Owners of private pools want the floor and walls cleaned while they do something else, with no hose or mains lead in the water. A consumer brand needs a cordless robotic pool cleaner for them. It will sell under the brand's name and be made under contract. One person lowers it in, lifts it out heavy with water, empties the dirt and puts it on charge. The dirt must not wash back into the pool when it is lifted.

It works in chlorinated water at up to 28 °C and dries in the sun. It must loosen dirt as well as collect it, climb smooth walls, and sink unaided.

The shop price should be near US$400, which allows about US$120 at the factory gate. The maker moulds and assembles small appliances. Its line staff are trained in days, and a leak must be found before the machine is finished.

| Need | Target or limit |
|---|---|
| Volume | 50,000 a year |
| Size, ready to run | 500 × 420 × 300 mm |
| Mass, without charger | 9 kg |
| Pool | 100 m², 3 m deep, each part passed twice per charge |
| Running time | 2 h at 45 W average |
| Recharge | within 3 h, from 100 to 240 V |
| Debris | 1 kg wet, at least 2 litres |
| Finest sand kept | 0.2 mm |
| Lifting load, full of water | 200 N |
| Electrics | IP68 at 3 m |
| Fixed obstacles to cross | 6 mm high |
| Safety, closed for use | a 12 mm test finger reaches no moving blade or gear |

# The design

**Sinking at under 9 kg**

The mass limit decides the layout. The permitted envelope is 63 litres. A sealed hull filling only a fifth of it would displace 12.6 litres and need 12.6 kg to sink. So the body floods, and only one box stays dry. Foam floats and steel weights then trim the machine to an estimated 4 N under water. That helps it climb, but 4 N is also the lift of 0.4 litres of trapped air. The larger flooded rooms therefore get small air holes near their tops, including one in the tail hump, which is uppermost when the machine hangs by its handle.

**Getting dirt in and keeping it**

Water enters a 156 × 24 mm slot in the floor, passes a flap into a basket, leaves through mesh and goes out at the top. I choose an axial impeller on a vertical shaft, because its jet also presses the wheels down. A centrifugal pump gives head that this short path doesn't need. The impeller is 74 mm across with 40 mm pitch. At 2400 rpm its annulus sweeps 1.6 m/s × 3,900 mm² = 6.2 l/s. Allowing for slip, I estimate 4 l/s. At about 1 m/s that gives some 4 N of thrust.

A filter door in the floor would mean turning over a dripping machine. Instead the whole cover hinges at the tail and the basket lifts out by two ears. Inside it is about 200 × 103 × 122 mm, or 2.4 litres after the inlet's chimney.

A finned roller behind the front wheels loosens the dirt. It is split at a centre bearer so that each half follows its own side in a turn.

**Two motors for four wheels and a roller**

Two passes over 100 m² in 120 minutes, with 200 mm of brush, need 8.3 m/min. Turns and overlap push that towards 10. Skid steering needs separate drive on each side. Four wheel motors would add two gear motors, two encoders and four shaft seals, which the factory price won't carry. So each side has one 37 mm gear motor, and a toothed belt takes the drive forward. A second belt turns the roller.

The motor gives 0.35 N m at 78 rpm. Gears of 19, 41 and 43 teeth make that 0.79 N m, say 0.75 after losses, at 34 rpm. On 92 mm wheels that is 10 m/min.

On a wall I count 4 N of weight, 10 N for debris as if weighed in air, and 2 N of drag. The roller needs an estimated 0.2 N m a side. Geared up by 36:14, that takes 0.51 N m from the wheel axle, but fins outrunning the floor push forward with about 7.5 N a side. The motors then supply about 0.53 N m a side of their 0.75. Seal drag must fit in the rest, about 0.1 N m at the motor, and is to be measured.

A slower gearhead straight on the rear axle would save the gears, but the sealed shaft would carry the wheel's knocks. Set 90 mm away and high, it carries only gear force. It runs in a 6800 ball bearing inside and a plain bush outside. The wheel axles run wet in plastic bushes.

**The dry box**

The box is T-shaped: pump motor and battery in the stem, wheel motors and board in the bar. At 3 m the pressure is 29 kPa, about 0.8 kN on the lid. It pushes the lid on to its gasket, a 3 mm cord in a 2.3 mm groove, and ribs stiffen lid and floor. Each shaft that leaves the box passes two lip seals. The seats for bearings and seals are bored after moulding, in one set-up per end, because moulded bores wouldn't hold them in line. Box and lid are PC-ABS.

The pump takes 33 W, the wheels 11 W and the board 1 W: 45 W. Twelve 18650 cells as 6S2P hold 108 Wh, of which I count 92 usable, so 2.04 h. A brushed 45 W pump motor, rated 0.14 N m against 0.1 needed, costs less than a brushless one with its controller.

One cable leaves through an M12 connector in the lid, loops past the hinge, and rises to a potted pod with charging socket, button and lamp. Motor leads never leave the box.

**Materials and tooling**

At 50,000 a year, moulds pay for nearly every plastic piece. Sunlit covers are mostly ASA, the hidden chassis ABS, gears and pulleys acetal, and wheels and basket PP. Walls are mostly 2 to 4 mm, drafted and with rounded corners. Shafts are turned 316, because chlorinated water reaches them. Galvanised plates are kept inside the box. Mesh and flaps are cut from roll and sheet, so they need no moulds.

**Lifting it out**

The handle is an open channel in PP-GF30. A hand spread over 80 mm puts 100 N × 65 mm = 6.5 N m on its middle. The grip is 17 mm deep, which keeps its lower edges at about 25 MPa. At 12 mm they would see 50 against about 80 for PP-GF30, and a jerk could break it and drop 20 kg on a foot. The load then passes through the cover to two hinge pins and the front latch. Hanging nose down at roughly 45°, the machine puts some 60 N on the latch's hook. The hook bears behind its pivot, so that load pulls it further shut. Two flaps under the nose drain the water that has passed the mesh, while the inlet's flap falls shut over the dirt. How much escapes is to be tested.

**Building and mending it**

The box is built and leak-tested on the bench, then screwed to the chassis. The basket drops in. The cover, built aside, is plugged in and pinned, and the latch follows. Then come cones, roller, axles and belts, belt covers, wheels and gear cases. The wheel belt goes on with the rear axle 10 mm ahead of its place, since it can't stretch over the flanges. A roller in a slot tightens it afterwards. Spigots and seats locate the box, belt covers and gear cases, so staff trained in days need no jigs for them.

The owner changes brush sleeves from below without tools. Belts and rear tyres sit behind the gear cases, and the battery behind the pump's flow guide, 14 lid screws and a gasket. Those are workshop jobs, which I accept for fewer leak paths.

**Check against the brief**

- Volume: the tooling is chosen for 50,000 a year; line rate to be tested.
- Size: met, 442 × 372 × 266 mm.
- Mass: met on the 8 kg estimate; to be weighed.
- Pool: 10 m/min × 120 min × 0.2 m = 240 m² on paper. Coverage is to be tested. The walls of a 10 × 10 m pool add 120 m², and two passes then take 2 × 220 = 440 m², so with the walls one charge misses the need: will the brand accept three for such a pool? Turns and overlap cut a charge to some 200 m², so two fall short. The bearer leaves a 13 mm unbrushed strip.
- Wall climbing: missed on these estimates, and my main doubt. Jet thrust only about equals the submerged weight, so grip also depends on suction under the floor. At a friction of 1 the jet holds 4 N, but weight and drag take 6 N even with an empty basket, so a better impeller must strengthen it. The jet now carries only ½ × 4 kg/s × (1 m/s)² = 2 W of the pump's 33, which leaves room for that within the 45 W; whether it also takes a full basket up a wall is to be tested. Blades and speed are still to be worked out and tried: through the same 3,900 mm², 6 N takes a jet of 1.24 m/s, and a full basket's 16 N takes 2 m/s and 16 W. The model below lacks this impeller, which holds up its release.
- Running time: 2.04 h at 45 W on estimated loads, so still to be timed with a new pack. An aged one will fall short: the brand must say whether 2 h holds for it too. Cells of 3 Ah would add a fifth.
- Recharge: 5 Ah at 3 A is 1.7 h plus the taper; to be tested.
- Water at 28 °C: I estimate 46 °C for the box's air and 78 °C for the pump motor, with a wall between it and the cells; to be tested.
- Chlorine and sun: ageing of the acetal, the soft lips, the handle and the visor is to be tested.
- Debris: volume met at 2.4 litres; carrying 1 kg to be tested.
- Sand: to be tested. The mesh is 180 µm, but the basket fits round the chimney with a gap of nearly 0.3 mm, and its lid has 0.25 mm of play and can float up by 0.3 mm, so fine sand would get past both. A soft lip on the chimney and another under the lid, welded over its rim, close these gaps. Each is 0.5 mm too wide for the wall that it wipes, so 0.2 mm is left with basket or lid pushed fully aside. Unstrained water still passes round the latch's hook, where it rises through the chassis, by about 170 mm² against the inlet's 3,700, and round the gear cases' necks by some 120. The roller bay's two air holes add 25 mm² and the cover's three 27. Before release the hook and the necks need soft seals, and the holes a strainer that still lets air out.
- Lifting: to be tested at 200 N through handle, hinge and latch. The grip stands 28 mm above the tail hump, since 19 mm would be tight for thick fingers. A jerk of twice the load would bring it to 50 MPa, still under the 80 or so that PP-GF30 bears, but without the notch effect of the grip's ripples, so the test must include that jerk.
- IP68 and sinking: to be tested on every machine, in a tank.
- Obstacles: met for clearance, climbing to be tested. The lowest fixed hard part, the belt cover's nose, clears the floor by 8.8 mm.
- Test finger: met with the cover shut. The grille's gaps pass about 9 mm at most, its top is 26 mm above the blades, the basket bars the inlet, and the gears are cased. With it open the impeller is exposed, and wet dirt can bridge the water contacts that stop the motors in air. So a magnet in the cover holds a reed switch in the box closed, and the motors stop when it opens. I estimate that the switch lets go with the cover's nose some 50 mm up. That is to be tested, also against the stray field of the wheel motor below it.
- Cost: not costed. Parts, moulds and labour must be priced against the US$120 before release. Two wheel motors, the brushed pump motor and wet plain bushes serve it.

design.py (build123d, millimetres) builds the pieces and their assembly, and ends with product, the parts list, where each made piece names the folder of its shop programs. Its other words: bodies: what moves as one, the first standing still; joins: how the copies of a body hold; joints: a tree, each at 0 in the pose drawn; stops: copies that meet at the end of a range; couples: gears, screws, belts and cables; rolls: how it runs on the floor; springs: their two ends; cables: drawn only; order: each copy with the way it comes from, and how far; show: about six seconds of the product at work; along: threaded on before the wire is fixed; beside: lies by the product; yearly: how many are made in a year; spec: the ratings, loads, sizes and flows of such a product; drives: what moves each axis; tools: tool points with their payload. Part 1 of 4:

FILE: design.py
"""Cordless robotic pool cleaner: four wheels, split brush roller, axial pump, hinged cover over a mesh basket.

x is the robot's left, y runs to its tail, z is up. What turns with an axle is built about its own z,
and its z is then the distance from the robot's middle plane.
"""
import math
from bisect import bisect
from functools import cache
from itertools import accumulate, pairwise

from build123d import *


# ---- axes
WHEEL_R = 46
FRONT_Y = -180
WHEELBASE = 350
REAR_Y = FRONT_Y + WHEELBASE
MODULE, BACKLASH = 1.25, 0.3
PINION_TEETH, IDLER_TEETH, GEAR_TEETH = 19, 41, 43
IDLER_AT = MODULE * (PINION_TEETH + IDLER_TEETH) / 2
ARM = IDLER_AT + MODULE * (IDLER_TEETH + GEAR_TEETH) / 2  # drive shaft to rear axle
ARM_ANGLE = 119  # of the line from the rear axle to the drive shaft, from +y toward +z
DRIVE_Y = REAR_Y + ARM * math.cos(math.radians(ARM_ANGLE))
DRIVE_Z = WHEEL_R + ARM * math.sin(math.radians(ARM_ANGLE))
ROLLER_Z, ROLLER_SPAN = 25, 72.9  # the span suits a belt of 275
BRUSH_R = ROLLER_Z + 1.5  # the fins reach past the wheels' line and bend on the floor
ROLLER_ANGLE = -math.degrees(math.asin((WHEEL_R - ROLLER_Z) / ROLLER_SPAN))
ROLLER_Y = FRONT_Y + ROLLER_SPAN * math.cos(math.radians(ROLLER_ANGLE))
PUMP_Y = 23
HINGE_Y, HINGE_Z, HINGE_X, COVER_SWING = 200, 104, 60, 135  # the open cover's handle stops just short of the floor
HINGE_PIN, HINGE_PIN_L = 5, 16  # ISO 8746 grooved pin, whose ridges grip both knuckles
HINGE_LUG, KNUCKLE = 4, 4.4
FORK_HALF = HINGE_LUG / 2 + 0.3 + KNUCKLE
COVER_OPEN = 100  # enough for the basket to come out
LATCH_Y, LATCH_Z, LATCH_SWING = -192, 44, 3.5
SIDES = (1, -1)  # left, right

# ---- mouldings and plates in general
WALL = 2.5
PLATE_CORNER = 3
DRAFT = math.tan(math.radians(1))
SHUT_OFF = 4  # degrees, where a mould's steel shuts on steel
FILLET, THICK_FILLET, ROOT_FILLET = 1.2, 2, 0.6  # inside corners: half of a thin and of a thick wall, and at the roots of ribs and bosses
BOSS_D, HOLLOW_POST_D, PILOT, CLEAR = 8, 11.6, 2.8, 3.9  # for 3.5 tapping screws
SMALL_BOSS_D, SMALL_PILOT, SMALL_CLEAR = 6.5, 2.3, 3.3  # for 2.9 tapping screws
SPIGOT_D, SPIGOT_L, SPIGOT_PLAY, SPIGOT_SLOT = 7, 1.5, 0.15, 0.5  # one moulding is located on the next by a round seat and a slot
AIR_HOLE = 4  # at the top of each room that floods, so that the robot sinks

# ---- cover
SHELL_WALL = 3
RIM_Z = 112  # height at which the chassis' lip meets the shell
# The shell's left half, ring by ring from its hem to its crown; each ring runs from the nose to the tail.
SHELL_RINGS = [
    [(x, y, 68) for x, y in [(0, -195), (50, -193), (90, -187), (114, -180), (136, -171), (155, -151), (169, -119), (172, -64), (167, -10), (163.5, 45), (162, 90), (162, 135), (159, 177), (117, 195), (58, 198), (0, 198)]],
    [(x, y, 84) for x, y in [(0, -194.5), (50, -192.5), (90, -186), (113.7, -178.3), (135, -168.6), (153.3, -149), (167.3, -118), (171, -64), (166.5, -10), (163, 45), (161.7, 90), (161.7, 135), (158.5, 176.5), (117, 194.5), (58, 197.5), (0, 197.5)]],
    [(x, y, 99) for x, y in [(0, -194), (50, -191.5), (90, -184), (113.4, -176.4), (133.7, -166), (151.3, -146.7), (165.3, -116.5), (170, -64), (166, -10), (162.5, 45), (161.4, 90), (161.4, 135), (158, 176), (117, 194), (58, 197), (0, 197)]],
    [(x, y, RIM_Z) for x, y in [(0, -193.5), (50, -190.5), (90, -183), (113, -174), (132, -163), (149, -144), (163, -115), (169, -64), (165.5, -10), (162, 45), (161, 90), (161, 135), (157, 175), (116, 193.5), (58, 196.5), (0, 196.5)]],
    [(x, y, 128) for x, y in [(0, -192), (50, -189), (90, -181), (111, -170), (128, -151), (145, -131), (159, -106), (167.5, -63), (165, -10), (161.5, 45), (160.6, 90), (160.6, 135), (156.5, 174), (116, 192.5), (58, 195.5), (0, 195.5)]],
    [(0, -182, 165), (50, -179, 165), (90, -171, 165), (107, -156, 163), (123, -131, 159), (140, -112, 154), (154, -93, 150), (165.5, -61, 147), (164, -10, 148), (160.5, 45, 148), (160, 90, 148), (160, 135, 146), (155.5, 171, 144), (115, 190.5, 150), (57, 193, 152), (0, 193, 152)],
    [(0, -168, 202), (50, -165, 201), (90, -156, 199), (106, -143, 195), (121, -124, 188), (137, -104, 180), (150, -86, 173), (162, -59, 167), (162, -10, 169), (159, 45, 170), (159, 90, 171), (159, 133, 166), (154, 163, 162), (112, 183, 173), (56, 185, 179), (0, 186, 180)],
    [(0, -156, 208), (48, -153, 207.5), (86, -145, 205), (101, -133, 201), (115, -116, 195), (130, -97, 189), (142, -80, 184), (153, -56, 179), (154, -9, 180), (152, 45, 180), (153, 90, 179), (153, 129, 175), (147, 154, 170), (106, 171, 183), (54, 173, 190), (0, 174, 191)],
    [(0, -115, 209), (38, -113, 208.5), (68, -108, 207), (84, -100, 205), (97, -88, 202), (108, -74, 199), (116, -60, 196), (122, -42, 194), (123, -5, 193), (122, 42, 193), (121, 82, 192), (119, 116, 189), (112, 137, 188), (84, 148, 196), (43, 151, 198), (0, 152, 199)],
    [(0, -68, 207.5), (24, -67, 207.5), (44, -64, 207), (56, -58, 206.5), (66, -50, 206), (73, -41, 205.5), (78, -31, 204.5), (81, -19, 204), (83, 4, 203), (83, 36, 203), (82, 64, 202.5), (79, 88, 202), (71, 105, 202), (54, 114, 202.5), (28, 118, 203), (0, 119, 203.5)],
    [(x, y, 206) for x, y in [(0, -28), (13, -27.5), (23, -26), (30, -23), (35, -19), (39, -14), (42, -8), (43, -1), (44, 12), (44, 31), (43, 46), (41, 59), (37, 68), (28, 73), (15, 75), (0, 76)]],
]
SHELL_SECTIONS = 34
HEM_Z, CHEEK_Z, APRON_Z = 86, 81, 101  # lower edge along the flanks, at the cheeks and over the latch
APRON_HALF, CHEEK_X = 92, 111
# The left cheek's facets, each through three points that run anticlockwise as seen from outside.
CHEEK = [
    [(110, -197, 80), (145, -206, 80), (124, -188, 102)],
    [(124, -188, 102), (152, -190, 96), (150, -156, 112)],
    [(146, -206, 80), (174, -168, 82), (153, -190, 96)],
    [(153, -190, 96), (175, -160, 84), (160, -147, 110)],
    [(175, -160, 84), (168, -100, 84), (162, -140, 110)],
    [(110, -197, 80), (124, -188, 102), (100, -182, 84)],
]
ARCH = [(104, 36.5), (126, 38.7), (140.5, 38.7), (143, 43.5), (157, 47.5), (200, 48.5)]  # x and radius of the room for cone and front wheel
VISOR_SINK, VISOR_PROUD, VISOR_TOP = 1.2, 0.9, 201.7
VISOR_SIDE = [(-240, 229.5), (-72, 166), (-67, 160), (-69, 146), (-76, 137), (-88, 130), (-113, 123), (-141, 117.5), (-172, 113), (-240, 108)]  # its edge, seen from the side
VISOR_STEP = [(-119, 100), (-117, 113), (-106, 125.5), (-101, 127), (101, 127), (106, 125.5), (117, 113), (119, 100)]  # the apron rises into it, seen from the front
VISOR_SCREW_Z = 168
VISOR_SCREWS = [(-80, -163), (-30, -170), (30, -170), (80, -163)]  # x, and y of the boss's end
CATCH_Y, CATCH_Z, CATCH_HALF = -186.3, 131, 16  # ledge for the latch's hook
TURRET_TOP, GRILLE_SEAT, GRILLE_TOP, GRILLE_R = 253, 252, 266, 39.5
TURRET_RINGS = [
    [(x, y, 194) for x, y in [(0, -61), (31, -59.5), (56, -53), (68, -35), (71, 0), (69, 40), (56, 78), (32, 101), (0, 108)]],
    [(x, y, 214) for x, y in [(0, -55), (29, -53.5), (53, -47.5), (64, -31), (67, 2), (65, 39), (53, 74), (30, 95), (0, 102)]],
    [(x, y, TURRET_TOP) for x, y in [(0, -24), (20, -23), (37, -18.5), (46, -6), (49, 14), (47, 37), (39, 58), (22, 72), (0, 76)]],
]
TURRET_GATE = (0, 74.5)  # the gate's scar under the rim of the turret's cap, over a pocket
BAND = [(-80, 217), (24, 217), (30, 241), (-80, 243)]  # the black band, seen from the side
BAND_THICK = 1.4
GRILLE_RING_R, GRILLE_DEEP, INNER_VANES, OUTER_VANES = 21, 9, 8, 16
HUMP_Y, HUMP_R, HUMP_TOP = 165, 24, 215
HUMP_AIR = 14  # its air hole lies so far behind its crown, uppermost when the robot is lowered by its handle
POD_X, POD_Y, POD_R, POD_Z, POD_TOP = 94, 92, 23, 208, 224
SOCKET_AT, BUTTON_AT, LIGHT_AT = (POD_X - 7, POD_Y + 5), (POD_X + 9, POD_Y - 8), (POD_X + 16, POD_Y + 4)
POD_CABLE, TETHER_ANGLE = (POD_X + 7, POD_Y + 3), 30  # where the cable and the cap's tether enter the pod
POD_HOLE = 22  # in the shell, passes the plug of the pod's cable
POD_INSIDE, POTTING_Z = POD_TOP - WALL, POD_Z + 0.3
POD_SCREW_R, POD_SCREW_WAYS, POD_DIMPLE = 17, (60, 240), (POD_X + 2, POD_Y - 17)
POD_SCREWS = [(POD_X + POD_SCREW_R * math.cos(a), POD_Y + POD_SCREW_R * math.sin(a)) for a in map(math.radians, POD_SCREW_WAYS)]
POD_WELL, POD_BOSS = 5.9, 8.8
FOOT_Z = 203  # the pads that the handle stands on
FOOT = [(71, 142), (104, 117), (104, 138), (84, 176), (68, 178)]
# x, front y, rear y and top of the handle's sections
HANDLE_ROWS = [(0, 153, 176, 260), (28, 153, 176, 259.5), (51, 152, 176, 257), (56, 151, 177, 261), (61, 149, 175, 256), (74, 142, 171, 244), (88, 131, 160, 229), (102, 121, 137, 214)]
HANDLE_ARCH = [(0, 243), (28, 242.5), (52, 240), (64, 235), (72, 223), (75, FOOT_Z)]  # leaves 28 for the fingers over the tail hump
HANDLE_SCREWS = [(81, 154), (90, 142)]
HANDLE_GATE, GATE_POCKET = (4, 2), 0.6  # the gate's scar under the left foot, and the depth of its pocket in the pad
RIPPLE_PITCH, RIPPLES = 8, 13
VENT = [(90, -34), (122, -11), (122, 14), (119, 43), (99, 61), (92, 44)]  # in plan
VENT_FLOOR, VENT_TILT, VENT_THICK = (106, 15, 192.5), 14, 1.5
VENT_HOLE, VENT_PITCH = 2.6, 4.4
ROOF_BLEND = 4  # radius at the feet of what stands on the roof
RIDGE = [(92, 100, 198.6), (90, 70, 202.6), (87, 40, 204), (84.5, 0, 204.4), (82, -40, 205.4), (79, -80, 204.7)]  # crest of the crease beside each vent, which fades at both ends
FAIRING, FAIRING_TOP = [(0, 164.2), (68, 163.1), (79, 160.7)], 146  # y, and x at the rim's height, of the ramp in front of each drum
EYE_PLANE = Plane(origin=(140, -125, 145), x_dir=(0.65, 0.76, 0), z_dir=(0.76, -0.65, 0))
EYE = [(45, 19), (45, 21), (24, 23.5), (4, 24), (-13, 23), (-20, 14), (-25, 2), (-26, -6), (-21, -12), (3, -20), (14, -20), (25, -17), (23, -12), (13, -6), (11, 3), (15, 13), (27, 18)]
LAMP_PLANE = Plane(origin=(158, -88, 150), x_dir=(0.4, 0.92, 0), z_dir=(0.92, -0.4, 0))
LAMP = [(-13, 6), (-13, -3), (-6, -12), (4, -14), (13, -7), (17, 3), (12, 11), (0, 10)]
EYE_THICK, LAMP_THICK, LAMP_DOT, LAMP_PITCH = 1.4, 2.4, 1.6, 4.2
CAP_AT, CAP_WAY, CAP_R, CAP_L = (147, 96, 196.5), (0.45, -0.88, -0.15), 13, 17  # where the socket's cap hangs
CAP_PIP, CAP_EYE, TETHER_D = 5, CAP_L + 2.4, 1.6
TETHER_SLACK = [(1, 10, -8), (11, 10.5, 1), (15, 6, 11), (12, 1.5, 18)]  # round the hanging cap, in its coordinates; with it the cap lifts over the socket
CAP_THREAD, CAP_THREAD_Z = 20, 8  # M20 x 1.5 with three starts, above the O-rings
CLIP_AT, CLIP_WAY = (42, 160, 182), 229  # the cable clip's screw, and the way that its legs point

# ---- chassis
FLOOR_Z, SHELF_Z, LIP_TOP, TUB_WALL = 22, 94, 113, 3.5
SEAL_FIN, SEAL_LEG, SEAL_INSET, SEAL_WIPE, SEAL_ARCH = 1.2, 5, 8.3, 0.5, 36.5  # the cover seal
NECK_ROOM = (140, 170)  # where its arches pass the gear cases' necks
NOSE_X, NOSE_Y, TUB_X, TUB_FRONT, TUB_REAR = 53, -176, 113, -143, 184
TUB = [(-NOSE_X, NOSE_Y), (NOSE_X, NOSE_Y), (NOSE_X, TUB_FRONT), (TUB_X, TUB_FRONT), (TUB_X, TUB_REAR), (-TUB_X, TUB_REAR), (-TUB_X, TUB_FRONT), (-NOSE_X, TUB_FRONT)]
BAY_X, BAY_HALF, BAY_TOP = 109.3, 28, 54  # the roller's bay
BAY_AIR = (105, ROLLER_Y + BAY_HALF - 5)  # an air hole in each rear corner of its roof, beside the basket
INLET_Y, INLET_X, INLET_HALF, INLET_LOW, INLET_TOP = -66, 78, 12, 12, 68
DEFLECTOR_Y, STRIP_SCREWS, STRIP_X, STRIP_T = -42, (-66, 0, 66), 84, 1.5
DRAIN_Y, DRAIN_X, DRAIN_HALF = -167, 27, 19
DRAIN_SCREWS = (DRAIN_X - 15, DRAIN_X + 15)
BEARER_SCREWS = (ROLLER_Y - 15, ROLLER_Y + 15)
BOX_MOUNTS, MOUNT_Z = [(x * s, y) for x, y in ((44, 10), (76, 132)) for s in SIDES], 73
FLOAT_X, FLOAT_Y, FLOAT_SIZE, FLOAT_POST = 137, 12, (30, 168, 72), 14  # the robot then weighs 4 N under water
FLOAT_SCREWS, FLOAT_SEAT = [(s * FLOAT_X, FLOAT_Y + y) for s in SIDES for y in (-50, 50)], SHELF_Z + TUB_WALL + FLOAT_POST
WEIGHT_Y, WEIGHT_SCREWS, WEIGHT_Z, WEIGHT_SIZE = (51, 99), (-62, 62), 35, (200, 45, 3)
FLOOR_RIBS, FLOOR_RIB_X, WALL_RIB_TOP = (-18, 28, 75, 115, 160), 22, 78  # the cross ribs run on up the side walls
STOP_X, STOP_Y, STOP_Z = 48, -177, LIP_TOP + SEAL_FIN + 0.4  # the cover's front stops
SPRING_Z, SPRING_D, SPRING_WIRE, SPRING_SEAT = 72, 8.6, 0.7, -192  # latch spring

# ---- latch and axle cones
LATCH_BOW = 530  # radius in plan
LATCH_TOP, ROLL_Y, ROLL_R = (-192, 93), -198, 10
LATCH_EDGE = [(60.5, 28), (60.5, 59.5), (66, 62), (78, 68.3), (APRON_HALF, 75.3), (APRON_HALF, 96)]  # seen from the front
GRIP_RIBS = [(79, 70), (71, 70), (63, 54), (55, 54)]  # height and outer end
HOOK_Y, HOOK_HALF, HOOK_TIP, HOOK_T = -185.5, 14, -189.5, 4
# x, centre and radius of the cone's sections
CONE_ROWS = [(61, -190, 44, 15), (67, -189.5, 44, 16.5), (78, -187, 44.6, 21.8), (90, -184, 45.3, 27.5), (100, -181.8, 45.7, 31.6), (108, -180.5, 46, 33.5), (116, -180, 46, 34.45), (132, -180, 46, 35)]
CONE_BACK = -178
CONE_SCREWS = [(-165, 57), (-154, 38)]
CONE_WALL, BRIM_X, BRIM_END = 2.4, TUB_X - 0.1, TUB_X + 2.2  # the brim lies against the chassis' side

# ---- along the axles, from the middle plane outward
JOURNAL_D, AXLE_D, AXLE_FLAT = 5.9, 7.95, 3  # run in 6 and 8 mm bushes; two flats carry the torque
SHAFT_D, STUB_D, SHAFT_FLAT = 12, 10, 3.5  # drive shaft: under the seals, and at its ends for a 6800 bearing and the pinion
BELT_PITCH, BELT_W, BELT_BACK, BELT_LAND = 5, 9, 1.17, 0.57  # HTD 5M
BELT_TOOTH = [(-1.8, 0), (-1.3, 1.3), (-0.58, 1.94), (0.58, 1.94), (1.3, 1.3), (1.8, 0)]
PULLEY_TEETH, BRUSH_TEETH, ROLLER_TEETH, LONG_BELT, SHORT_BELT = 24, 36, 14, 165, 55  # the fins outrun the floor by two fifths
PULLEY_W, PULLEY_FLANGE, OUTER_FLANGE = 11, 1.5, 1
INNER_PULLEY = 116
OUTER_PULLEY = INNER_PULLEY + PULLEY_W
PULLEY_END = OUTER_PULLEY + PULLEY_W + OUTER_FLANGE
FRONT_SEAT, REAR_SEAT, ROLLER_SEAT = INNER_PULLEY - 2, OUTER_PULLEY - 3, INNER_PULLEY - 1.3  # where the inner bushes' flanges lie
TENSIONER, TENSIONER_R, TENSIONER_W = (110, 55.3), 11, 12  # a roller on the wheel belt's back, where a belt of 825 is taut
STUD_D, TONGUE, TENSIONER_TRAVEL = 11.5, 5.6, 6  # its stud is clamped in a slot, which takes up 2.3 of belt or more each way
CLIP_GROOVE, CLIP_T = 5, 0.7  # DIN 6799 5
RING_X, RING_R = 129, 37.3  # nose of the belt cover
BELT_COVER_X = PULLEY_END + 1.2  # its inner face
BELT_COVER_SCREWS, BELT_COVER_SEAT = [(-128, 71), (-60, 41), (30, 66), (138, 38)], 123
HUB_X = 147.5
FRONT_WHEEL_X, FRONT_TYRE_X, FRONT_CAP_X, FRONT_HUB_END = 143.5, 157, 180.5, 176.5
REAR_WHEEL_X, REAR_TYRE_X, REAR_WHEEL_END = 144, 146, 162
SEAT_R, TREAD_RIBS, TYRE_KEYS = 41, 16, 4
SPOKES, WHEEL_AIR_R = 6, 35  # an air hole between each two spokes floods and drains the front wheel behind its cap
CASE_X, GEAR_X, GEAR_W = 163, 166, 8
CASE_END = GEAR_X + GEAR_W + 1.4
DRUM_R, DRUM_FACE, ARM_R = 43, 186, 33
DRUM_AIR_R, DRUM_AIR_ANGLE = 37, 21  # two air holes in the drum's back; on either flank one of them lies at the top
NECK_R, NECK_X, NECK_SCREW_R = 26.5, 125.5, 20
AXLE_END, HUB_CAP_R = 180, 22
ROLLER_X, BRUSH_W, BRUSHES, FINS, CORE_SQUARE = 6.5, 34, 3, 8, 15
DOVETAIL = [(4.9, -2.7), (8, -1.5), (8, 1.5), (4.9, 2.7)]  # along each core, for the two edges of its brush

# ---- motor box
BOX_WALL, BOX_FLOOR, BOX_RIM, BOX_CORNER = 4, 87, 164, 10
BAR_X, BAR_HALF, STEM_X, STEM_Y = 103, 30, 58, -7
BAR_FRONT, BAR_REAR = DRIVE_Y - BAR_HALF, DRIVE_Y + BAR_HALF
BOX = [(-STEM_X, STEM_Y), (STEM_X, STEM_Y), (STEM_X, BAR_FRONT), (BAR_X, BAR_FRONT), (BAR_X, BAR_REAR), (-BAR_X, BAR_REAR), (-BAR_X, BAR_FRONT), (-STEM_X, BAR_FRONT)]
BOX_FLARE = (BOX_RIM - BOX_FLOOR) * DRAFT
GASKET_AT, SCREWS_AT, FLANGE_AT = 5.6, 12.5, 16.5  # outside the floor's outline
BOX_RIB_X, BOX_RIB_H = 28, 7  # ribs on floor and lid bear 3 m of water
BOX_RIBS = [(STEM_X, 62), (STEM_X, 86), (BAR_X, DRIVE_Y - 14), (BAR_X, DRIVE_Y + 14)]  # half length and y of the cross ribs
CORD, GROOVE_W, GROOVE_DEEP = 3, 4, 2.3
CORNER_OUT = (BOX_CORNER + SCREWS_AT) / math.sqrt(2) - BOX_CORNER
LID_SCREWS = [(0, STEM_Y - SCREWS_AT), (0, BAR_REAR + SCREWS_AT)] + [(s * x, y) for s in SIDES for x, y in (
    (STEM_X + CORNER_OUT, STEM_Y - CORNER_OUT), (STEM_X + SCREWS_AT, 34), (STEM_X + SCREWS_AT, 78),
    (BAR_X + CORNER_OUT, BAR_FRONT - CORNER_OUT), (BAR_X + CORNER_OUT, BAR_REAR + CORNER_OUT), (55, BAR_REAR + SCREWS_AT))]
MOTOR_X, MOTOR_OFF, MOTOR_RING, PLATE_T, PLATE_TOP = 82, 7, 31, 1.5, 156  # 37 mm gearhead, M3 on a 31 circle
SHAFT_X, SET_SCREW_X, BEARING_X = 89, 96, 107.5
BEARING_D, BEARING_W, SEAL_D, SEAL_W = 19, 5, 22, 7  # 6800 bearing and DIN 3760 lip seals
SEAL_X, NOSE_D = BEARING_X + BEARING_W + 0.5, 27
BATTERY_Y, BATTERY_Z, BATTERY_SIZE, CELL_PITCH = 73, BOX_FLOOR + 2, (115, 39, 70), 19  # it squeezes its pad by a third
BATTERY_TOP = BATTERY_Z + BATTERY_SIZE[2]
PARTITION_TOP = 150  # a wall shields the cells from the pump motor
CONTACTS, CONTACT_RECESS = [(s * 12, DRIVE_Y + 2) for s in SIDES], (6.6, 0.75)  # M4 screws; each head squeezes an O-ring 4 x 1 by a quarter
LID_SOCKET_AT, LID_SOCKET_H, LID_SOCKET_NUT, POD_PLUG_WAY = (-58, DRIVE_Y), 4, (16, 19, 3), 120  # M12 connector, A-coded (IEC 61076-2-101), in a 16.2 hole
BOARD_SIZE, BOARD_T, BOARD_Z = (140, 56), 1.6, 139.5
BOARD_HOLE, BOARD_HOLES = 3.2, [(x, y) for x in (-65, 0, 65) for y in (-24, 24)]
BOARD_PLUGS = {"battery": (25, -21), "pump": (-25, -21), "left motor": (38, 22), "right motor": (-38, 22), "pod": (-3, 0), "charger": (9, -2), "contacts": (0, 13)}
REED_AT, REED_H = (44, DRIVE_Y - 2), 20  # on the board; the cover's magnet hangs over it
MAGNET_D, MAGNET_H, MAGNET_Z = 10, 5, BOX_RIM + BOX_WALL + 2
PUMP_FACE, PUMP_D, PUMP_L, PUMP_RING, PUMP_PLATE_T = 176, 52, 84, 36, 2
PUMP_SPIGOT_D, PUMP_SPIGOT_L = 20, 5  # h7; it enters the lid's bore, which is cut in one set-up with the seals' seat
PUMP_SHAFT_D, PUMP_FLAT = 8, 3
PUMP_SCREWS = [(x, y) for x in (-32, 32) for y in (-13, 13)]
TOWER, TOWER_TOP = (41, 29), 189
THROAT_R, GUIDE_LOW, GUIDE_TOP, GUIDE_FOOT = 39, 209, 244.5, 177
GUIDE_LEGS = [(-53, PUMP_Y), (53, PUMP_Y), (0, PUMP_Y + 53)]
IMPELLER_R, IMPELLER_Z, IMPELLER_H, BLADES, BLADE_SWEEP, BLADE_PITCH = 37, 220, 20, 3, 96, 40

# ---- basket
BASKET_X, BASKET_FRONT, BASKET_REAR, BASKET_CORNER = 104, -138, -27, 16
BASKET = [(-BASKET_X, BASKET_FRONT), (BASKET_X, BASKET_FRONT), (BASKET_X, BASKET_REAR), (-BASKET_X, BASKET_REAR)]
BASKET_Y = (BASKET_FRONT + BASKET_REAR) / 2
BASKET_LOW, BASKET_TOP, BASKET_WALL = BAY_TOP + WALL, 182, 3
WINDOW_Z, WINDOW_H, BAR = 125, 46, 5
LONG_WINDOW, SHORT_WINDOW, LID_WINDOW = 37, 32, 36
MESH_T = 0.3
EAR_HALF, EAR_REACH, EAR_LIP = 30, 14, 5  # the basket is lifted by two ears
FLAP_Z, FLAP_Y, FLAP_T = 76, INLET_Y - 23, 1.5
RING_T, RING_WIPE = 0.6, 0.5  # the soft lips on the inlet's chimney and under the basket's lid

FRONT = Plane(origin=(0, 0, 0), x_dir=(1, 0, 0), z_dir=(0, -1, 0))  # x and z as seen from the front; its own z is -y


# ================================================================ shapes that several pieces use
def slopes(steps, values):
    """Slopes of a smooth curve through the values that never overshoots them."""
    rates = [(b - a) / h for (a, b), h in zip(pairwise(values), steps)]
    return [rates[0], *(2 * p * q / (p + q) if p * q > 0 else 0 for p, q in pairwise(rates)), rates[-1]]


def evenly(rings, count):
    """So many rings at even steps, on smooth curves through the given ones."""
    steps = [sum(map(math.dist, a, b)) / len(a) for a, b in pairwise(rings)]
    marks = [0, *accumulate(steps)]

    def along(values, s):
        k = min(bisect(marks, s), len(steps)) - 1
        h, t, m = steps[k], (s - marks[k]) / steps[k], slopes(steps, values)
        return (1 - t) ** 2 * ((1 + 2 * t) * values[k] + t * h * m[k]) + t * t * ((3 - 2 * t) * values[k + 1] + (t - 1) * h * m[k + 1])

    return [[tuple(along(values, marks[-1] * i / (count - 1)) for values in zip(*line)) for line in zip(*rings)] for i in range(count)]


def closed(half):
    """Both sides of a half ring, from the tail round by the nose."""
    return [Vector(-x, y, z) for x, y, z in half[:0:-1]] + [Vector(p) for p in half[:-1]]


def tangents(ring):
    around = zip(ring[-1:] + ring[:-1], ring, ring[1:] + ring[:1])
    return [((b - a).normalized() * (c - b).length + (c - b).normalized() * (b - a).length).normalized() for a, b, c in around]


def widened(ring, by):
    """A level ring, moved outward."""
    return [p + t.cross(Vector(0, 0, 1)) * by for p, t in zip(ring, tangents(ring))]


def hoop(ring, like):
    """A closed spline through a ring, paced like another so that a loft doesn't twist."""
    pace = [0, *accumulate((b - a).length for a, b in pairwise(like + like[:1]))]
    return Wire([Edge.make_spline(ring, periodic=True, parameters=pace)])


@cache
def skin(out=0.0):
    """The cover's body, its surface moved outward by so much."""
    rings = [closed(r) for r in evenly(SHELL_RINGS, SHELL_SECTIONS)]
    moved = [[p + t.cross(c - a).normalized() * out for a, p, c, t in zip(under, ring, over, tangents(ring))] for under, ring, over in zip(rings, rings[1:], rings[2:])]
    hem = [p + Vector(0, 0, out / 2) for p in widened(rings[0], out)]
    crown = [p + Vector(0, 0, out) for p in rings[-1]]
    return Solid.make_loft([hoop(r, closed(SHELL_RINGS[4])) for r in (hem, *moved, crown)])


@cache
def turret(out=0.0):
    """The turret round the pump, its surface moved outward by so much."""
    foot, plinth, top = (widened(closed(r), out * 1.15) for r in TURRET_RINGS)
    rings = [p + Vector(0, 0, out) for p in foot], plinth, [p + (p - q) * (out / (p.Z - q.Z)) for p, q in zip(top, plinth)]
    return Solid.make_loft([hoop(r, closed(TURRET_RINGS[1])) for r in rings], ruled=True)


def outline(points, radius=0.0, grow=0.0, least=0.5):
    """A polygon with round corners, grown all round; no radius falls under the least."""
    turn = math.copysign(1, sum(a[0] * b[1] - a[1] * b[0] for a, b in pairwise([*points, points[0]])))
    corners = [Vector(p) for p in points][:: int(turn)]
    normals = [(b - a).normalized().cross(Vector(0, 0, 1)) for a, b in pairwise(corners + corners[:1])]
    grown = [p + (m + n) * (grow / (1 + m.dot(n))) for p, m, n in zip(corners, normals[-1:] + normals, normals)]
    face = Face(Wire.make_polygon(grown))
    if radius:
        for p, m, n in zip(grown, normals[-1:] + normals, normals):
            face = face.fillet_2d(max(radius + math.copysign(1, m.cross(n).Z) * grow, least), [face.vertices().sort_by_distance(p)[0]])
    return face


def prism(face, start, end, plane=Plane.XY):
    return Solid.extrude(plane.offset(start) * face, plane.z_dir * (end - start))


def drafted(points, radius, start, end, grow_start=0.0, grow_end=0.0, plane=Plane.XY, least=0.5):
    """A rounded polygon that widens or narrows from start to end."""
    return Solid.make_loft([plane.offset(z) * outline(points, radius, g, least).outer_wire() for z, g in ((start, grow_start), (end, grow_end))], ruled=True)


def turned(profile, plane=Plane.XY):
    """A (radius, height) profile, revolved about the plane's z."""
    return plane * Solid.revolve(Face(Wire.make_polygon([(r, 0, z) for r, z in profile])), 360, Axis.Z)


def post(d, tip, root, at=(0, 0), plane=Plane.XY, draft=DRAFT):
    """A round boss or core pin: d across at its tip, and wider by its draft toward its root."""
    return turned([(0, tip), (d / 2, tip), (d / 2 + draft * abs(root - tip), root), (0, root)], plane.shift_origin(plane.from_local_coords(at)))


def pin(d, start, end, at=(0, 0), plane=Plane.XY):
    return post(d, start, end, at, plane, 0)


def pilot(d, mouth, floor, at=(0, 0), plane=Plane.XY):
    """A cored hole with a lead-in at its mouth. A screw's pilot tapers by half a degree; a seat doesn't."""
    lead, taper = math.copysign(0.4, floor - mouth), abs(floor - mouth) * DRAFT * 0.28 * (d in (PILOT, SMALL_PILOT))
    return turned([(0, mouth - lead), (d / 2 + 0.4, mouth - lead), (d / 2 + 0.4, mouth), (d / 2 + taper, mouth + lead), (d / 2 - taper, floor), (0, floor)], plane.shift_origin(plane.from_local_coords(at)))


def block(x0, x1, y0, y1, z0, z1):
    return Solid.make_box(abs(x1 - x0), abs(y1 - y0), abs(z1 - z0), Plane((min(x0, x1), min(y0, y1), min(z0, z1))))


def box_points(x0, x1, y0, y1):
    return [(x0, y0), (x1, y0), (x1, y1), (x0, y1)]


def centred(wide, long):
    return box_points(-wide / 2, wide / 2, -long / 2, long / 2)


def plate(corners, radius, holes, thick):
    """A flat piece; holes are (diameter, place)."""
    with BuildPart() as part:
        with BuildSketch():
            add(outline(corners, radius))
            for d, at in holes:
                with Locations(at):
                    Circle(d / 2, mode=Mode.SUBTRACT)
        extrude(amount=thick)
    return part.part


def rib(x0, x1, y0, y1, tip, root, plane=Plane.XY):
    """A straight rib of these sizes at its tip, with half a degree of draft."""
    return drafted(box_points(x0, x1, y0, y1), 0, tip, root, 0, abs(root - tip) * DRAFT * 0.55, plane)


def edges_at(shape, level, axis=Axis.Z):
    """The edges that lie at that level."""
    return [edge for edge in shape.edges() if all(abs((edge @ t).dot(axis.direction) - level) < 1e-3 for t in (0, 0.5, 1))]


def eased(solid, radius, level, axis=Axis.Z):
    """The solid with its edges at that level rounded. Cut out of a piece, it leaves a round inside corner."""
    return solid.fillet(radius, edges_at(solid, level, axis))


def mirrored(points):
    return [(-x, y) for x, y in points]


def both(shape):
    return [shape, shape.mirror(Plane.YZ)]


def tangent_ways(circles):
    """For the straight from each circle to the next, the angle of its outward normal in radians."""
    return [math.atan2(b[1] - a[1], b[0] - a[0]) - math.acos((a[2] - b[2]) / math.dist(a[:2], b[:2])) for a, b in pairwise([*circles, circles[0]])]


def hull(circles, grow=0.0):
    """The outline round circles (x, y, radius) that are listed anticlockwise. One of negative radius dents it from outside."""
    ways = tangent_ways(circles)

    def rim(circle, way):
        return circle[0] + (circle[2] + grow) * math.cos(way), circle[1] + (circle[2] + grow) * math.sin(way)

    edges = []
    for (a, b), before, way in zip(pairwise([*circles, circles[0]]), ways[-1:] + ways, ways):
        wrap = (way - before) % math.copysign(math.tau, a[2])
        edges += [Edge.make_three_point_arc(rim(a, before), rim(a, before + wrap / 2), rim(a, way)), Edge.make_line(rim(a, way), rim(b, way))]
    return Wire(edges)


def drafted_hull(circles, start, end, grow_start=0.0, grow_end=0.0, plane=Plane.XY):
    return Solid.make_loft([plane.offset(z) * hull(circles, g) for z, g in ((start, grow_start), (end, grow_end))], ruled=True)


def spigot_seats(d, mouth, floor, round_at, slot_at, plane=Plane.XY):
    """A round seat that locates a spigot of that diameter, and a slot along the plane's x that clocks a second."""
    (x, y), r = slot_at, (d + SPIGOT_PLAY) / 2
    return [pilot(2 * r, mouth, floor, round_at, plane), drafted_hull([(x - SPIGOT_SLOT, y, r), (x + SPIGOT_SLOT, y, r)], floor, mouth, 0, 0.1, plane)]


def collar(d, root, tip, at):
    """A rim that goes over the end of a boss of that diameter."""
    r = (d + SPIGOT_PLAY) / 2
    return turned([(r, root), (r + 0.1, tip), (r + 1.15, tip), (r + 1.25, root)], Plane((*at, 0)))


def polar(r, angle):
    return r * math.cos(math.radians(angle)), r * math.sin(math.radians(angle))


def d_bore(d, flat, start, end, flats=1):
    """A bore for a shaft with a flat toward +x, or two opposite: a lead-in at its start, and half a degree of draft down to its size."""
    def section(z, grow):
        x, r = flat + grow, d / 2 + grow
        y = math.sqrt(r * r - x * x)
        arcs = [((x, y, z), (-r, 0, z), (x, -y, z))] if flats == 1 else [((s * x, s * y, z), (0, s * r, z), (-s * x, s * y, z)) for s in SIDES]
        return Wire([edge for arc, after in zip(arcs, arcs[::-1]) for edge in (Edge.make_three_point_arc(*arc), Edge.make_line(arc[2], after[0]))])

    more = abs(end - start) * DRAFT * 0.56
    return Solid.make_loft([section(start, more + 0.4), section(start + math.copysign(0.4, end - start), more), section(end, 0)], ruled=True)


def rod(d, start, end):
    way = Vector(end) - Vector(start)
    return Solid.make_cylinder(d / 2, way.length, Plane(start, z_dir=way))


# ================================================================ cover
@cache
def under_hem(out=0.0):
    """All that lies below the shell's lower edge, its surface moved into the shell by so much."""
    with BuildPart() as room:
        with BuildSketch(Plane.YZ):
            add(outline([(-300, -50), (300, -50), (300, RIM_Z), (DRIVE_Y, RIM_Z), (DRIVE_Y, HEM_Z), (-135, HEM_Z), (-175, CHEEK_Z), (-300, CHEEK_Z)], 0, out))
            with Locations((DRIVE_Y, DRIVE_Z)):
                Circle(NECK_R + 2 + out)
            add(outline([(DRIVE_Y - 34, HEM_Z - 1), (DRIVE_Y + 31.5, HEM_Z - 1), (DRIVE_Y + 28.3, DRIVE_Z + 3), (DRIVE_Y - 27.4, DRIVE_Z + 7.5), (DRIVE_Y - 32, HINGE_Z + 6)], 0, out))
        extrude(amount=300, both=True)
        add(prism(outline([(-CHEEK_X - 14, 60), (CHEEK_X + 14, 60), (APRON_HALF, APRON_Z), (-APRON_HALF, APRON_Z)], 6, out), 150, 300, FRONT))
        arch = [(x - out, r + out) for x, r in ARCH]
        add(both(turned([(0, arch[0][0]), *((r, x) for x, r in arch), (0, arch[-1][0])], Plane((0, FRONT_Y, WHEEL_R), x_dir=(0, 0, -1), z_dir=(1, 0, 0)))))
    return room.part


@cache
def visor_zone(gap=0.0):
    with BuildPart() as zone:
        add(prism(outline(VISOR_SIDE, 0, -gap), -200, 200, Plane.YZ))
        add(prism(outline(VISOR_STEP, 0, gap), 120, 250, FRONT), mode=Mode.SUBTRACT)
    return zone.part


def vent_plane(side=1):
    x, y, z = VENT_FLOOR
    along, up = polar(1, VENT_TILT)
    return Plane((side * x, y, z), x_dir=(along, 0, -side * up), z_dir=(side * up, 0, along))


def vent_pocket(out):
    """The left shoulder's pocket, its floor and walls moved outward by so much."""
    return drafted(VENT, 3, 176, 212, out - 1, out + 2.5).split(vent_plane().offset(-out))


def roof_features(out):
    """Turret, tail hump and handle pads, their surfaces moved outward by so much."""
    with BuildPart() as hump:
        with BuildSketch(Plane.XZ.offset(-HUMP_Y)):
            with BuildLine():
                r, level = HUMP_R + out, HUMP_TOP - HUMP_R
                Polyline((0, level + r), (0, 165 + out), (r + 0.8, 165 + out), (r, level + 1))
                RadiusArc((r, level + 1), (0, level + r), -r)
            make_face()
        revolve(axis=Axis((0, HUMP_Y, 0), (0, 0, 1)))
    tower, pad = turret(out), drafted(FOOT, 4, 168 + out, FOOT_Z + out, 8 + out, 1 + out)
    if out < 0:
        tower, pad = eased(tower, FILLET, TURRET_TOP + out), eased(pad, FILLET, FOOT_Z + out)
    return [tower, hump.part, *both(pad)]


def mound(out):
    """The pod stands on it, and it flares into the roof; its surface moved outward by so much."""
    top, waist, foot = (POD_R + 2 + out * 0.9, POD_Z + out), (POD_R + 5.5 + out * 0.9, 196 + out / 2), (POD_R + 16 + out * 0.6, 183 + out * 0.8)
    with BuildPart() as part:
        with BuildSketch(Plane((POD_X, POD_Y, 0), x_dir=(1, 0, 0), z_dir=(0, -1, 0))):
            with BuildLine():
                ThreePointArc(top, waist, foot)
                Polyline(foot, (0, foot[1]), (0, top[1]), top)
            make_face()
        revolve(axis=Axis((POD_X, POD_Y, 0), (0, 0, 1)))
        if out < 0:
            fillet(edges_at(part, POD_Z + out), FILLET)
    return part.part


def ridge():
    """The crease on the left of the roof."""
    return Solid.make_loft([Wire.make_polygon([(x - 6, y, z - 2.8), (x, y, z), (x + 12, y, z - 4.8), (x, y, z - 5.5)]) for x, y, z in RIDGE])


def fairing():
    """The ramp on the left flank; it leans with the flank, and is bevelled at its top."""
    def section(y, x):
        low, top = x + (RIM_Z - CHEEK_Z) * 2 * DRAFT, x - (FAIRING_TOP - RIM_Z) * 2 * DRAFT
        return Wire.make_polygon([(top - 8, y, CHEEK_Z), (low, y, CHEEK_Z), (top, y, FAIRING_TOP), (top - 8, y, FAIRING_TOP + 14)])

    return Solid.make_loft([section(y, x) for y, x in FAIRING], ruled=True)


def cheek(out):
    """The faceted guard over the left front wheel, its facets moved outward by so much."""
    body = block(80 - out, 185, -225, -100 + out, 70 + out / 4, 135)
    for a, b, c in ((Vector(p) for p in facet) for facet in CHEEK):
        body = body.split(Plane(a, z_dir=(b - a).cross(c - a)).offset(out), Keep.BOTTOM)
    hidden = (Plane.XY.offset(70 + out / 4), Plane.YZ.offset(80 - out), Plane.XZ.offset(100 - out), Plane.XY.offset(135))
    body = body.fillet(6 + out, [e for e in body.edges() if not any(plane.contains(e.center()) for plane in hidden)])
    (y0, z0), (y1, z1) = VISOR_SIDE[6:8]
    if out:  # its hollow ends under the visor and under the cover seal
        body = body.split(Plane((0, y1, z1), z_dir=(0, z1 - z0, y0 - y1)).offset(out), Keep.BOTTOM).split(Plane.XY.offset(LIP_TOP - 0.5), Keep.BOTTOM)
    return body


@cache
def shell_body(out=0.0):
    """The cover as one solid: its outside, or with a negative move its inside."""
    with BuildPart() as body:
        add(skin(out))
        for feature in roof_features(out):
            add(feature)
            fillet(body.edges(Select.NEW), ROOF_BLEND - out)
        if not out:
            add([*both(ridge()), *both(fairing())])
        add(both(vent_pocket(-out)), mode=Mode.SUBTRACT)
        add([mound(out), *both(cheek(out))])
    return body.part


def handle_screws():
    return HANDLE_SCREWS + mirrored(HANDLE_SCREWS)


def catch_window():
    """Over the ledge that the latch hooks on, and behind the visor."""
    return drafted(box_points(-CATCH_HALF, CATCH_HALF, CATCH_Z, CATCH_Z + 10), 0, 183, 198, -0.05, 0.15, FRONT)


def visor_holes():
    return [pin(SMALL_CLEAR, -y + 1, -y - 4, (x, VISOR_SCREW_Z), FRONT) for x, y in VISOR_SCREWS]


def hump_air_hole():
    return pin(AIR_HOLE, HUMP_TOP - HUMP_R / 2, HUMP_TOP, (0, HUMP_Y + HUMP_AIR))


def gate_pocket():
    """Under the tip of the handle's left foot."""
    (x, front, rear, _), (wide, long) = HANDLE_ROWS[-1], HANDLE_GATE
    return rib(x - long - 0.5, x + 0.2, (front + rear - wide) / 2 - 0.5, (front + rear + wide) / 2 + 0.5, FOOT_Z - GATE_POCKET, FOOT_Z + 1)


@cache
def make_shell():
    clip_at, clip_z = CLIP_AT[:2], CLIP_AT[2]
    with BuildPart() as ribs:
        for x, y in VISOR_SCREWS:
            add(rib(x - 7, x + 7, y - 22, y + WALL, VISOR_SCREW_Z - 7.5, 212))
        for s in SIDES:
            add(rib(s * STOP_X - 0.8, s * STOP_X + 0.8, -195, STOP_Y, STOP_Z, 170))  # stand on the chassis' stops
            add(rib(s * 42 - 0.7, s * 42 + 0.7, BASKET_Y - 14, BASKET_Y + 12, BASKET_TOP + BASKET_WALL + 0.3, 212))  # hold the basket down
        add(block(-CATCH_HALF + 1, CATCH_HALF - 1, -195, CATCH_Y, CATCH_Z - 3, CATCH_Z))
        add(post(BOSS_D, clip_z, 205, clip_at))
        add(post(MAGNET_D + 3.6, MAGNET_Z, 205, REED_AT))
        add(skin(-2.1), mode=Mode.INTERSECT)
    with BuildPart() as hinge:
        add(drafted_hull([(HINGE_Y, HINGE_Z, 6), (195, 130, 1.2), (195, RIM_Z, 1.4)], HINGE_X - HINGE_LUG / 2, HINGE_X + HINGE_LUG / 2, plane=Plane.YZ))
        add(pin(HINGE_PIN + 0.4, HINGE_X - 3, HINGE_X + 3, (HINGE_Y, HINGE_Z), Plane.YZ), mode=Mode.SUBTRACT)
    with BuildPart() as shell:
        add(shell_body())
        add(visor_zone() - skin(-VISOR_SINK), mode=Mode.SUBTRACT)
        add([shell_body(-SHELL_WALL), under_hem()], mode=Mode.SUBTRACT)
        add(post(2 * THROAT_R + 3, GUIDE_TOP + 0.6, TURRET_TOP - 1, (0, PUMP_Y)))
        fillet(shell.edges(Select.NEW), FILLET)
        add([ribs.part, *both(hinge.part)])
        add([post(SMALL_BOSS_D, POD_Z - 10, POD_Z - 1, at) for at in POD_SCREWS])
        cuts = [post(2 * THROAT_R - 2.6, TURRET_TOP + 1, GUIDE_TOP, (0, PUMP_Y))]
        cuts += [pin(2 * GRILLE_R + 2.4, GRILLE_SEAT, TURRET_TOP + 1, (0, PUMP_Y)), catch_window()]  # the recess locates the grille
        cuts += [drafted(box_points(x - 4.5, x + 4.5, VISOR_SCREW_Z - 5, VISOR_SCREW_Z + 19), 0, -y, 20 - y, 0, 0.35, FRONT) for x, y in VISOR_SCREWS] + visor_holes()
        cuts += [pin(CLEAR, FOOT_Z - 4, FOOT_Z + 1, at) for at in handle_screws()] + [gate_pocket(), pin(2.4, TURRET_TOP - GATE_POCKET, TURRET_TOP + 1, TURRET_GATE)]
        cuts += [pilot(SMALL_PILOT, POD_Z, POD_Z - 8, at) for at in POD_SCREWS]
        cuts += [pin(POD_HOLE, POD_Z - 4, POD_Z + 1, (POD_X, POD_Y)), pilot(PILOT, clip_z, clip_z + 8.5, clip_at)]
        cuts += [pin(3, 184, 199, (s * VENT_FLOOR[0], VENT_FLOOR[1])) for s in SIDES] + [hump_air_hole()]  # let the air out
        cuts += [pilot(MAGNET_D + 0.1, MAGNET_Z, MAGNET_Z + MAGNET_H, REED_AT), post(7.6, 198, MAGNET_Z + MAGNET_H - 1, REED_AT)]  # the magnet's seat, in a cored post
        add(cuts, mode=Mode.SUBTRACT)
    return shell.part


@cache
def make_visor():
    with BuildPart() as visor:
        add(visor_zone(0.3))
        split(bisect_by=Plane.XY.offset(VISOR_TOP), keep=Keep.BOTTOM)
        add(skin(VISOR_PROUD), mode=Mode.INTERSECT)
        add(skin(0.15 - VISOR_SINK), mode=Mode.SUBTRACT)
        with BuildPart() as bosses:
            add([post(SMALL_BOSS_D, -y, 16 - y, (x, VISOR_SCREW_Z), FRONT) for x, y in VISOR_SCREWS])
            add(skin(), mode=Mode.INTERSECT)
        add([pilot(SMALL_PILOT, -y, 8 - y, (x, VISOR_SCREW_Z), FRONT) for x, y in VISOR_SCREWS], mode=Mode.SUBTRACT)
    return visor.part


def inlay(plane, face, thick):
    """A thin piece that lies on the visor's left corner, in the coordinates of its plane."""
    with BuildPart() as piece:
        extrude(face, amount=22, both=True)
        add(plane.to_local_coords(skin(VISOR_PROUD + thick)), mode=Mode.INTERSECT)
        add(plane.to_local_coords(skin(VISOR_PROUD + 0.02)), mode=Mode.SUBTRACT)
    return piece.part


def on_visor(plane, side):
    flip = lambda v: Vector(side * v.X, v.Y, v.Z)
    return Plane(flip(plane.origin), x_dir=flip(plane.x_dir) * side, z_dir=flip(plane.z_dir)).location


def other_hand(left):
    """The mirror image of a left piece."""
    with BuildPart() as piece:
        mirror(left, Plane.YZ)
    return piece.part


def eye_face():
    """The eye's outline: straight at its two tips, flowing between them."""
    return Face(Wire([Edge.make_line(*EYE[:2]), Edge.make_spline(EYE[1:12]), Edge.make_line(*EYE[11:13]), Edge.make_spline(EYE[12:] + EYE[:1])]))


@cache
def make_eye():
    return inlay(EYE_PLANE, eye_face(), EYE_THICK)


def make_right_eye():
    return other_hand(make_eye())


def lamp_face():
    return Face(Wire([Edge.make_spline(LAMP, periodic=True)]))


def honeycomb(pitch, face, margin):
    """Places in rows of sixty degrees that keep a margin to the face's edge."""
    spots = [(pitch * i * math.sqrt(3) / 2, pitch * (j + i % 2 / 2)) for i in range(-6, 7) for j in range(-13, 14)]
    return [p for p in spots if face.is_inside(p) and face.outer_wire().distance_to(p) > margin]


@cache
def make_lamp():
    with BuildPart() as lamp:
        add(inlay(LAMP_PLANE, lamp_face(), LAMP_THICK))
        dots = Compound([pin(LAMP_DOT, -20, 20, at) for at in honeycomb(LAMP_PITCH, lamp_face(), 2.2)])
        add(dots - LAMP_PLANE.to_local_coords(skin(VISOR_PROUD + 1.5)), mode=Mode.SUBTRACT)
    return lamp.part


def make_right_lamp():
    return other_hand(make_lamp())


@cache
def make_vent():
    x, y, _ = VENT_FLOOR
    face = outline([((u - x) / math.cos(math.radians(VENT_TILT)), v - y) for u, v in VENT], 3, -1.2)
    with BuildPart() as vent:
        extrude(face, amount=VENT_THICK, dir=(0, 0, 1))
        with BuildSketch():
            with Locations(*honeycomb(VENT_PITCH, face, 2.6)):
                Circle(VENT_HOLE / 2)
        extrude(amount=VENT_THICK, mode=Mode.SUBTRACT)
    return vent.part


def make_right_vent():
    return other_hand(make_vent())


def make_turret_band():
    with BuildPart() as band:
        with BuildSketch(Plane.YZ):
            Polygon(*BAND, align=None)
        extrude(amount=80, both=True)
        add(turret(BAND_THICK), mode=Mode.INTERSECT)
        add(turret(0.02), mode=Mode.SUBTRACT)
    return band.part


def cap_body(out):
    base = closed(TURRET_RINGS[2])
    ways = [Vector(p.X, p.Y - PUMP_Y).normalized() for p in base]
    top = [Vector(0, PUMP_Y, GRILLE_TOP + out) + way * (GRILLE_R + 2.8 + out / 2) for way in ways]
    low = [p + Vector(0, 0, out / 20) for p in widened(base, out * 1.2)]
    waist = [(a + b) / 2 + way * (0.08 * (a - b).length) + Vector(0, 0, 0.5) for a, b, way in zip(low, top, ways)]
    return Solid.make_loft([hoop(r, base) for r in (low, waist, top)])


def make_turret_cap():
    with BuildPart() as cap:
        add(cap_body(0))
        add([cap_body(-2), pin(2 * GRILLE_R + 0.4, TURRET_TOP - 1, GRILLE_TOP + 1, (0, PUMP_Y))], mode=Mode.SUBTRACT)
    return cap.part

def vane(r0, r1, sweep):
    """A swept vane from one radius to another, thinner at its top."""
    def section(z, thick):
        spine = [(r0, 0), ((r0 + r1) / 2, sweep * 0.42), (r1, sweep)]
        one, other = ([(*polar(r, a + s * math.degrees(thick / 2 / r)), z) for r, a in spine] for s in SIDES)
        return Wire([Edge.make_three_point_arc(*one), Edge.make_line(one[2], other[2]), Edge.make_three_point_arc(*other[::-1]), Edge.make_line(other[0], one[0])])

    return Solid.make_loft([section(GRILLE_TOP - GRILLE_DEEP, 1.9), section(GRILLE_TOP, 1.55)], ruled=True)


def make_grille():
    low, r = GRILLE_TOP - GRILLE_DEEP, GRILLE_R
    with BuildPart() as grille:
        add(turned([(r - 2.2, GRILLE_SEAT), (r + 1.1, GRILLE_SEAT), (r + 1.25, low), (r + 1.05, GRILLE_TOP - 2.05), (r + 0.05, GRILLE_TOP - 2.05), (r - 0.05, GRILLE_TOP), (r - 2.1, GRILLE_TOP), (r - 2.35, low)]))
        add(turned([(GRILLE_RING_R - 0.85, low), (GRILLE_RING_R + 0.85, low), (GRILLE_RING_R + 0.7, GRILLE_TOP), (GRILLE_RING_R - 0.7, GRILLE_TOP)]))
        add(post(8, GRILLE_TOP, low))
        with PolarLocations(0, INNER_VANES):
            add(vane(3.6, GRILLE_RING_R, 42))
        with PolarLocations(0, OUTER_VANES):
            add(vane(GRILLE_RING_R, r - 1.2, 26))
        add(post(4.4, GRILLE_TOP - 2, low), mode=Mode.SUBTRACT)
    return grille.part


def handle_body(out):
    sections = []
    for x, front, rear, top in [(-x, *rest) for x, *rest in HANDLE_ROWS[:0:-1]] + HANDLE_ROWS:
        lean = 1 if abs(x) < 60 else 1.3  # the legs slope, so their walls are deeper along y and z
        end = abs(x) == HANDLE_ROWS[-1][0]
        front, rear, top, low = front - out * lean, rear + out * lean, top + out * lean * (not end), FOOT_Z - 12 + out
        flare = (top - low) * 1.5 * DRAFT
        points = [(front - flare, low), (rear + flare, low), (rear, top - 3), (rear - 3, top), (front + 5, top - 1.5), (front, top - 6)]
        at = lambda z: x + math.copysign(1, x) * end * (out + (FOOT_Z - z) * 3 * DRAFT)
        section = Wire.make_polygon([(at(z), y, z) for y, z in points])
        sections.append(section.fillet_2d(THICK_FILLET, section.vertices().sort_by(Axis.Z)[2:]) if out < 0 else section)
    spans = [sections[a : b + 1] for a, b in pairwise((0, 3, 4, 5, 9, 10, 11, 14))]  # leg, horn, grip, horn, leg
    faces = [face for span in spans for face in Shell.make_loft(span).faces()]
    return Solid(Shell([*faces, Face(sections[0]), Face(sections[-1])])).fix()


def under_handle():
    with BuildPart() as room:
        with BuildSketch(FRONT.offset(-250)):
            add(outline([(-150, 150), (150, 150), (150, FOOT_Z), *HANDLE_ARCH[:0:-1], *mirrored(HANDLE_ARCH), (-150, FOOT_Z)]))
            ripples = [RIPPLE_PITCH * (k - RIPPLES // 2) for k in range(RIPPLES)]
            with Locations(*[(x, HANDLE_ARCH[0][1] - 4.8 - (x / 31) ** 2) for x in ripples]):
                Circle(5.6)
        extrude(amount=200)
    return room.part


def make_handle():
    with BuildPart() as handle:
        add(handle_body(0))
        add([handle_body(-WALL), under_handle()], mode=Mode.SUBTRACT)
        with BuildPart() as inside:
            add([post(BOSS_D - 0.6, FOOT_Z, 250, at) for at in handle_screws()])
            add([rib(x - 0.7, x + 0.7, 145, 185, HANDLE_ARCH[0][1] + 2, HANDLE_ROWS[0][3] + 4) for x in (-36, -12, 12, 36)])
            add(handle_body(-1.2), mode=Mode.INTERSECT)
        add([pilot(PILOT, FOOT_Z, FOOT_Z + deep, (s * x, y)) for (x, y), deep in zip(HANDLE_SCREWS, (20, 12)) for s in SIDES], mode=Mode.SUBTRACT)
    return handle.part


def tether_notch():
    return Pos(POD_X, POD_Y) * Rot(0, 0, TETHER_ANGLE) * rib(POD_R - 9, POD_R + 2, -TETHER_D / 2 - 0.1, TETHER_D / 2 + 0.1, POD_Z + TETHER_D + 0.4, POD_Z - 1)


def pod_bosses():
    """Each grows from the pod's wall, round the well of a screw."""
    r = POD_BOSS / 2
    plan = [(POD_SCREW_R, 0, r), (POD_R - 3.2, -r + 0.4, 1), (POD_R - 3.2, r - 0.4, 1)]
    return [Pos(POD_X, POD_Y) * Rot(0, 0, way) * drafted_hull(plan, POD_Z, POD_TOP - 1.5, 0, 0.25) for way in POD_SCREW_WAYS]


def make_pod():
    with BuildPart() as pod:
        add(post(2 * POD_R - 0.6, POD_TOP, POD_Z, (POD_X, POD_Y)))
        fillet(pod.edges().sort_by(Axis.Z)[-1], 1.2)
        add([post(2 * (POD_R - WALL), POD_INSIDE, POD_Z, (POD_X, POD_Y)), tether_notch()], mode=Mode.SUBTRACT)
        add(pod_bosses())
        add([core for at in POD_SCREWS for core in (post(POD_WELL, POD_Z + WALL, POD_TOP + 1, at), pin(SMALL_CLEAR, POD_Z, POD_Z + WALL, at))], mode=Mode.SUBTRACT)
        add(post(3, POD_TOP - 0.8, POD_TOP + 1, POD_DIMPLE), mode=Mode.SUBTRACT)
        add([pin(d, POD_TOP - 3, POD_TOP + 1, at) for d, at in ((16.2, SOCKET_AT), (10.2, BUTTON_AT), (3.1, LIGHT_AT))], mode=Mode.SUBTRACT)
    return pod.part


def tether_hole(reach=CAP_PIP):
    return pin(TETHER_D + 0.2, -reach, CAP_PIP / 2 + 0.5, (0, CAP_EYE), Plane.YZ)


def make_socket_cap():
    """Screws on to the socket in one turn; its skirt squeezes the O-rings by a fifth, and is fluted for the fingers."""
    with BuildPart() as cap:
        add(post(2 * CAP_R - 0.6, CAP_L, 0))
        chamfer(cap.edges().sort_by(Axis.Z)[-1], 0.8)
        add(post(CAP_PIP, CAP_EYE + CAP_PIP / 2, CAP_L))
        fillet([*cap.edges(Select.NEW), cap.edges().sort_by(Axis.Z)[-1]], ROOT_FILLET)
        bore = turned([(0, 0), (11.5, 0), (11.15, 1), (11.08, CAP_THREAD_Z), (CAP_THREAD / 2 + 0.07, CAP_THREAD_Z), (CAP_THREAD / 2, CAP_L - 2.5), (0, CAP_L - 2.5)])
        add([bore, tether_hole()], mode=Mode.SUBTRACT)
        with PolarLocations(CAP_R + 0.3, 20):
            add(post(1.8, 5, CAP_L + 1), mode=Mode.SUBTRACT)
    return cap.part


# ================================================================ chassis
def lip(levels):
    """The chassis' upper outline through (height, distance inside the shell's skin)."""
    rim = closed(SHELL_RINGS[3])
    return Solid.make_loft([hoop([Vector(p.X, p.Y, z) for p in widened(rim, -inset)], rim) for z, inset in levels], ruled=True)


def tub_body(out):
    return drafted(TUB, 4, FLOOR_Z - out, SHELF_Z + 4, out - (SHELF_Z - FLOOR_Z) * DRAFT, out + 4 * DRAFT, least=THICK_FILLET + 0.5)


def roller_bay(out):
    return drafted(box_points(-BAY_X, BAY_X, ROLLER_Y - BAY_HALF, ROLLER_Y + BAY_HALF), 0, FLOOR_Z - 1, BAY_TOP + out, out, out - 0.45)


def inlet(start, end, grow_start, grow_end):
    return drafted(box_points(-INLET_X, INLET_X, INLET_Y - INLET_HALF, INLET_Y + INLET_HALF), 5, start, end, grow_start, grow_end)


def hollow_post(at, foot, top, plane=Plane.XY):
    """A deep post that takes a screw from its open foot: its outside, and what is cored out."""
    way = math.copysign(1, top - foot)
    return post(HOLLOW_POST_D, top, foot, at, plane), [post(7.4, top - way * WALL, foot - way, at, plane), pin(CLEAR, top - way * 4, top + way, at, plane)]


def hook_slot():
    return block(-HOOK_HALF - 1, HOOK_HALF + 1, HOOK_Y, NOSE_Y - 0.1, SHELF_Z - 1, SHELF_Z + TUB_WALL + 0.5)


def neck_notch(out=0.0):
    return pin(2 * (NECK_R + 1 + out), 145, 170, (DRIVE_Y, DRIVE_Z), Plane.YZ)


def lip_room():
    return lip([(SHELF_Z + TUB_WALL, 7.3), (LIP_TOP + 1, 7)])
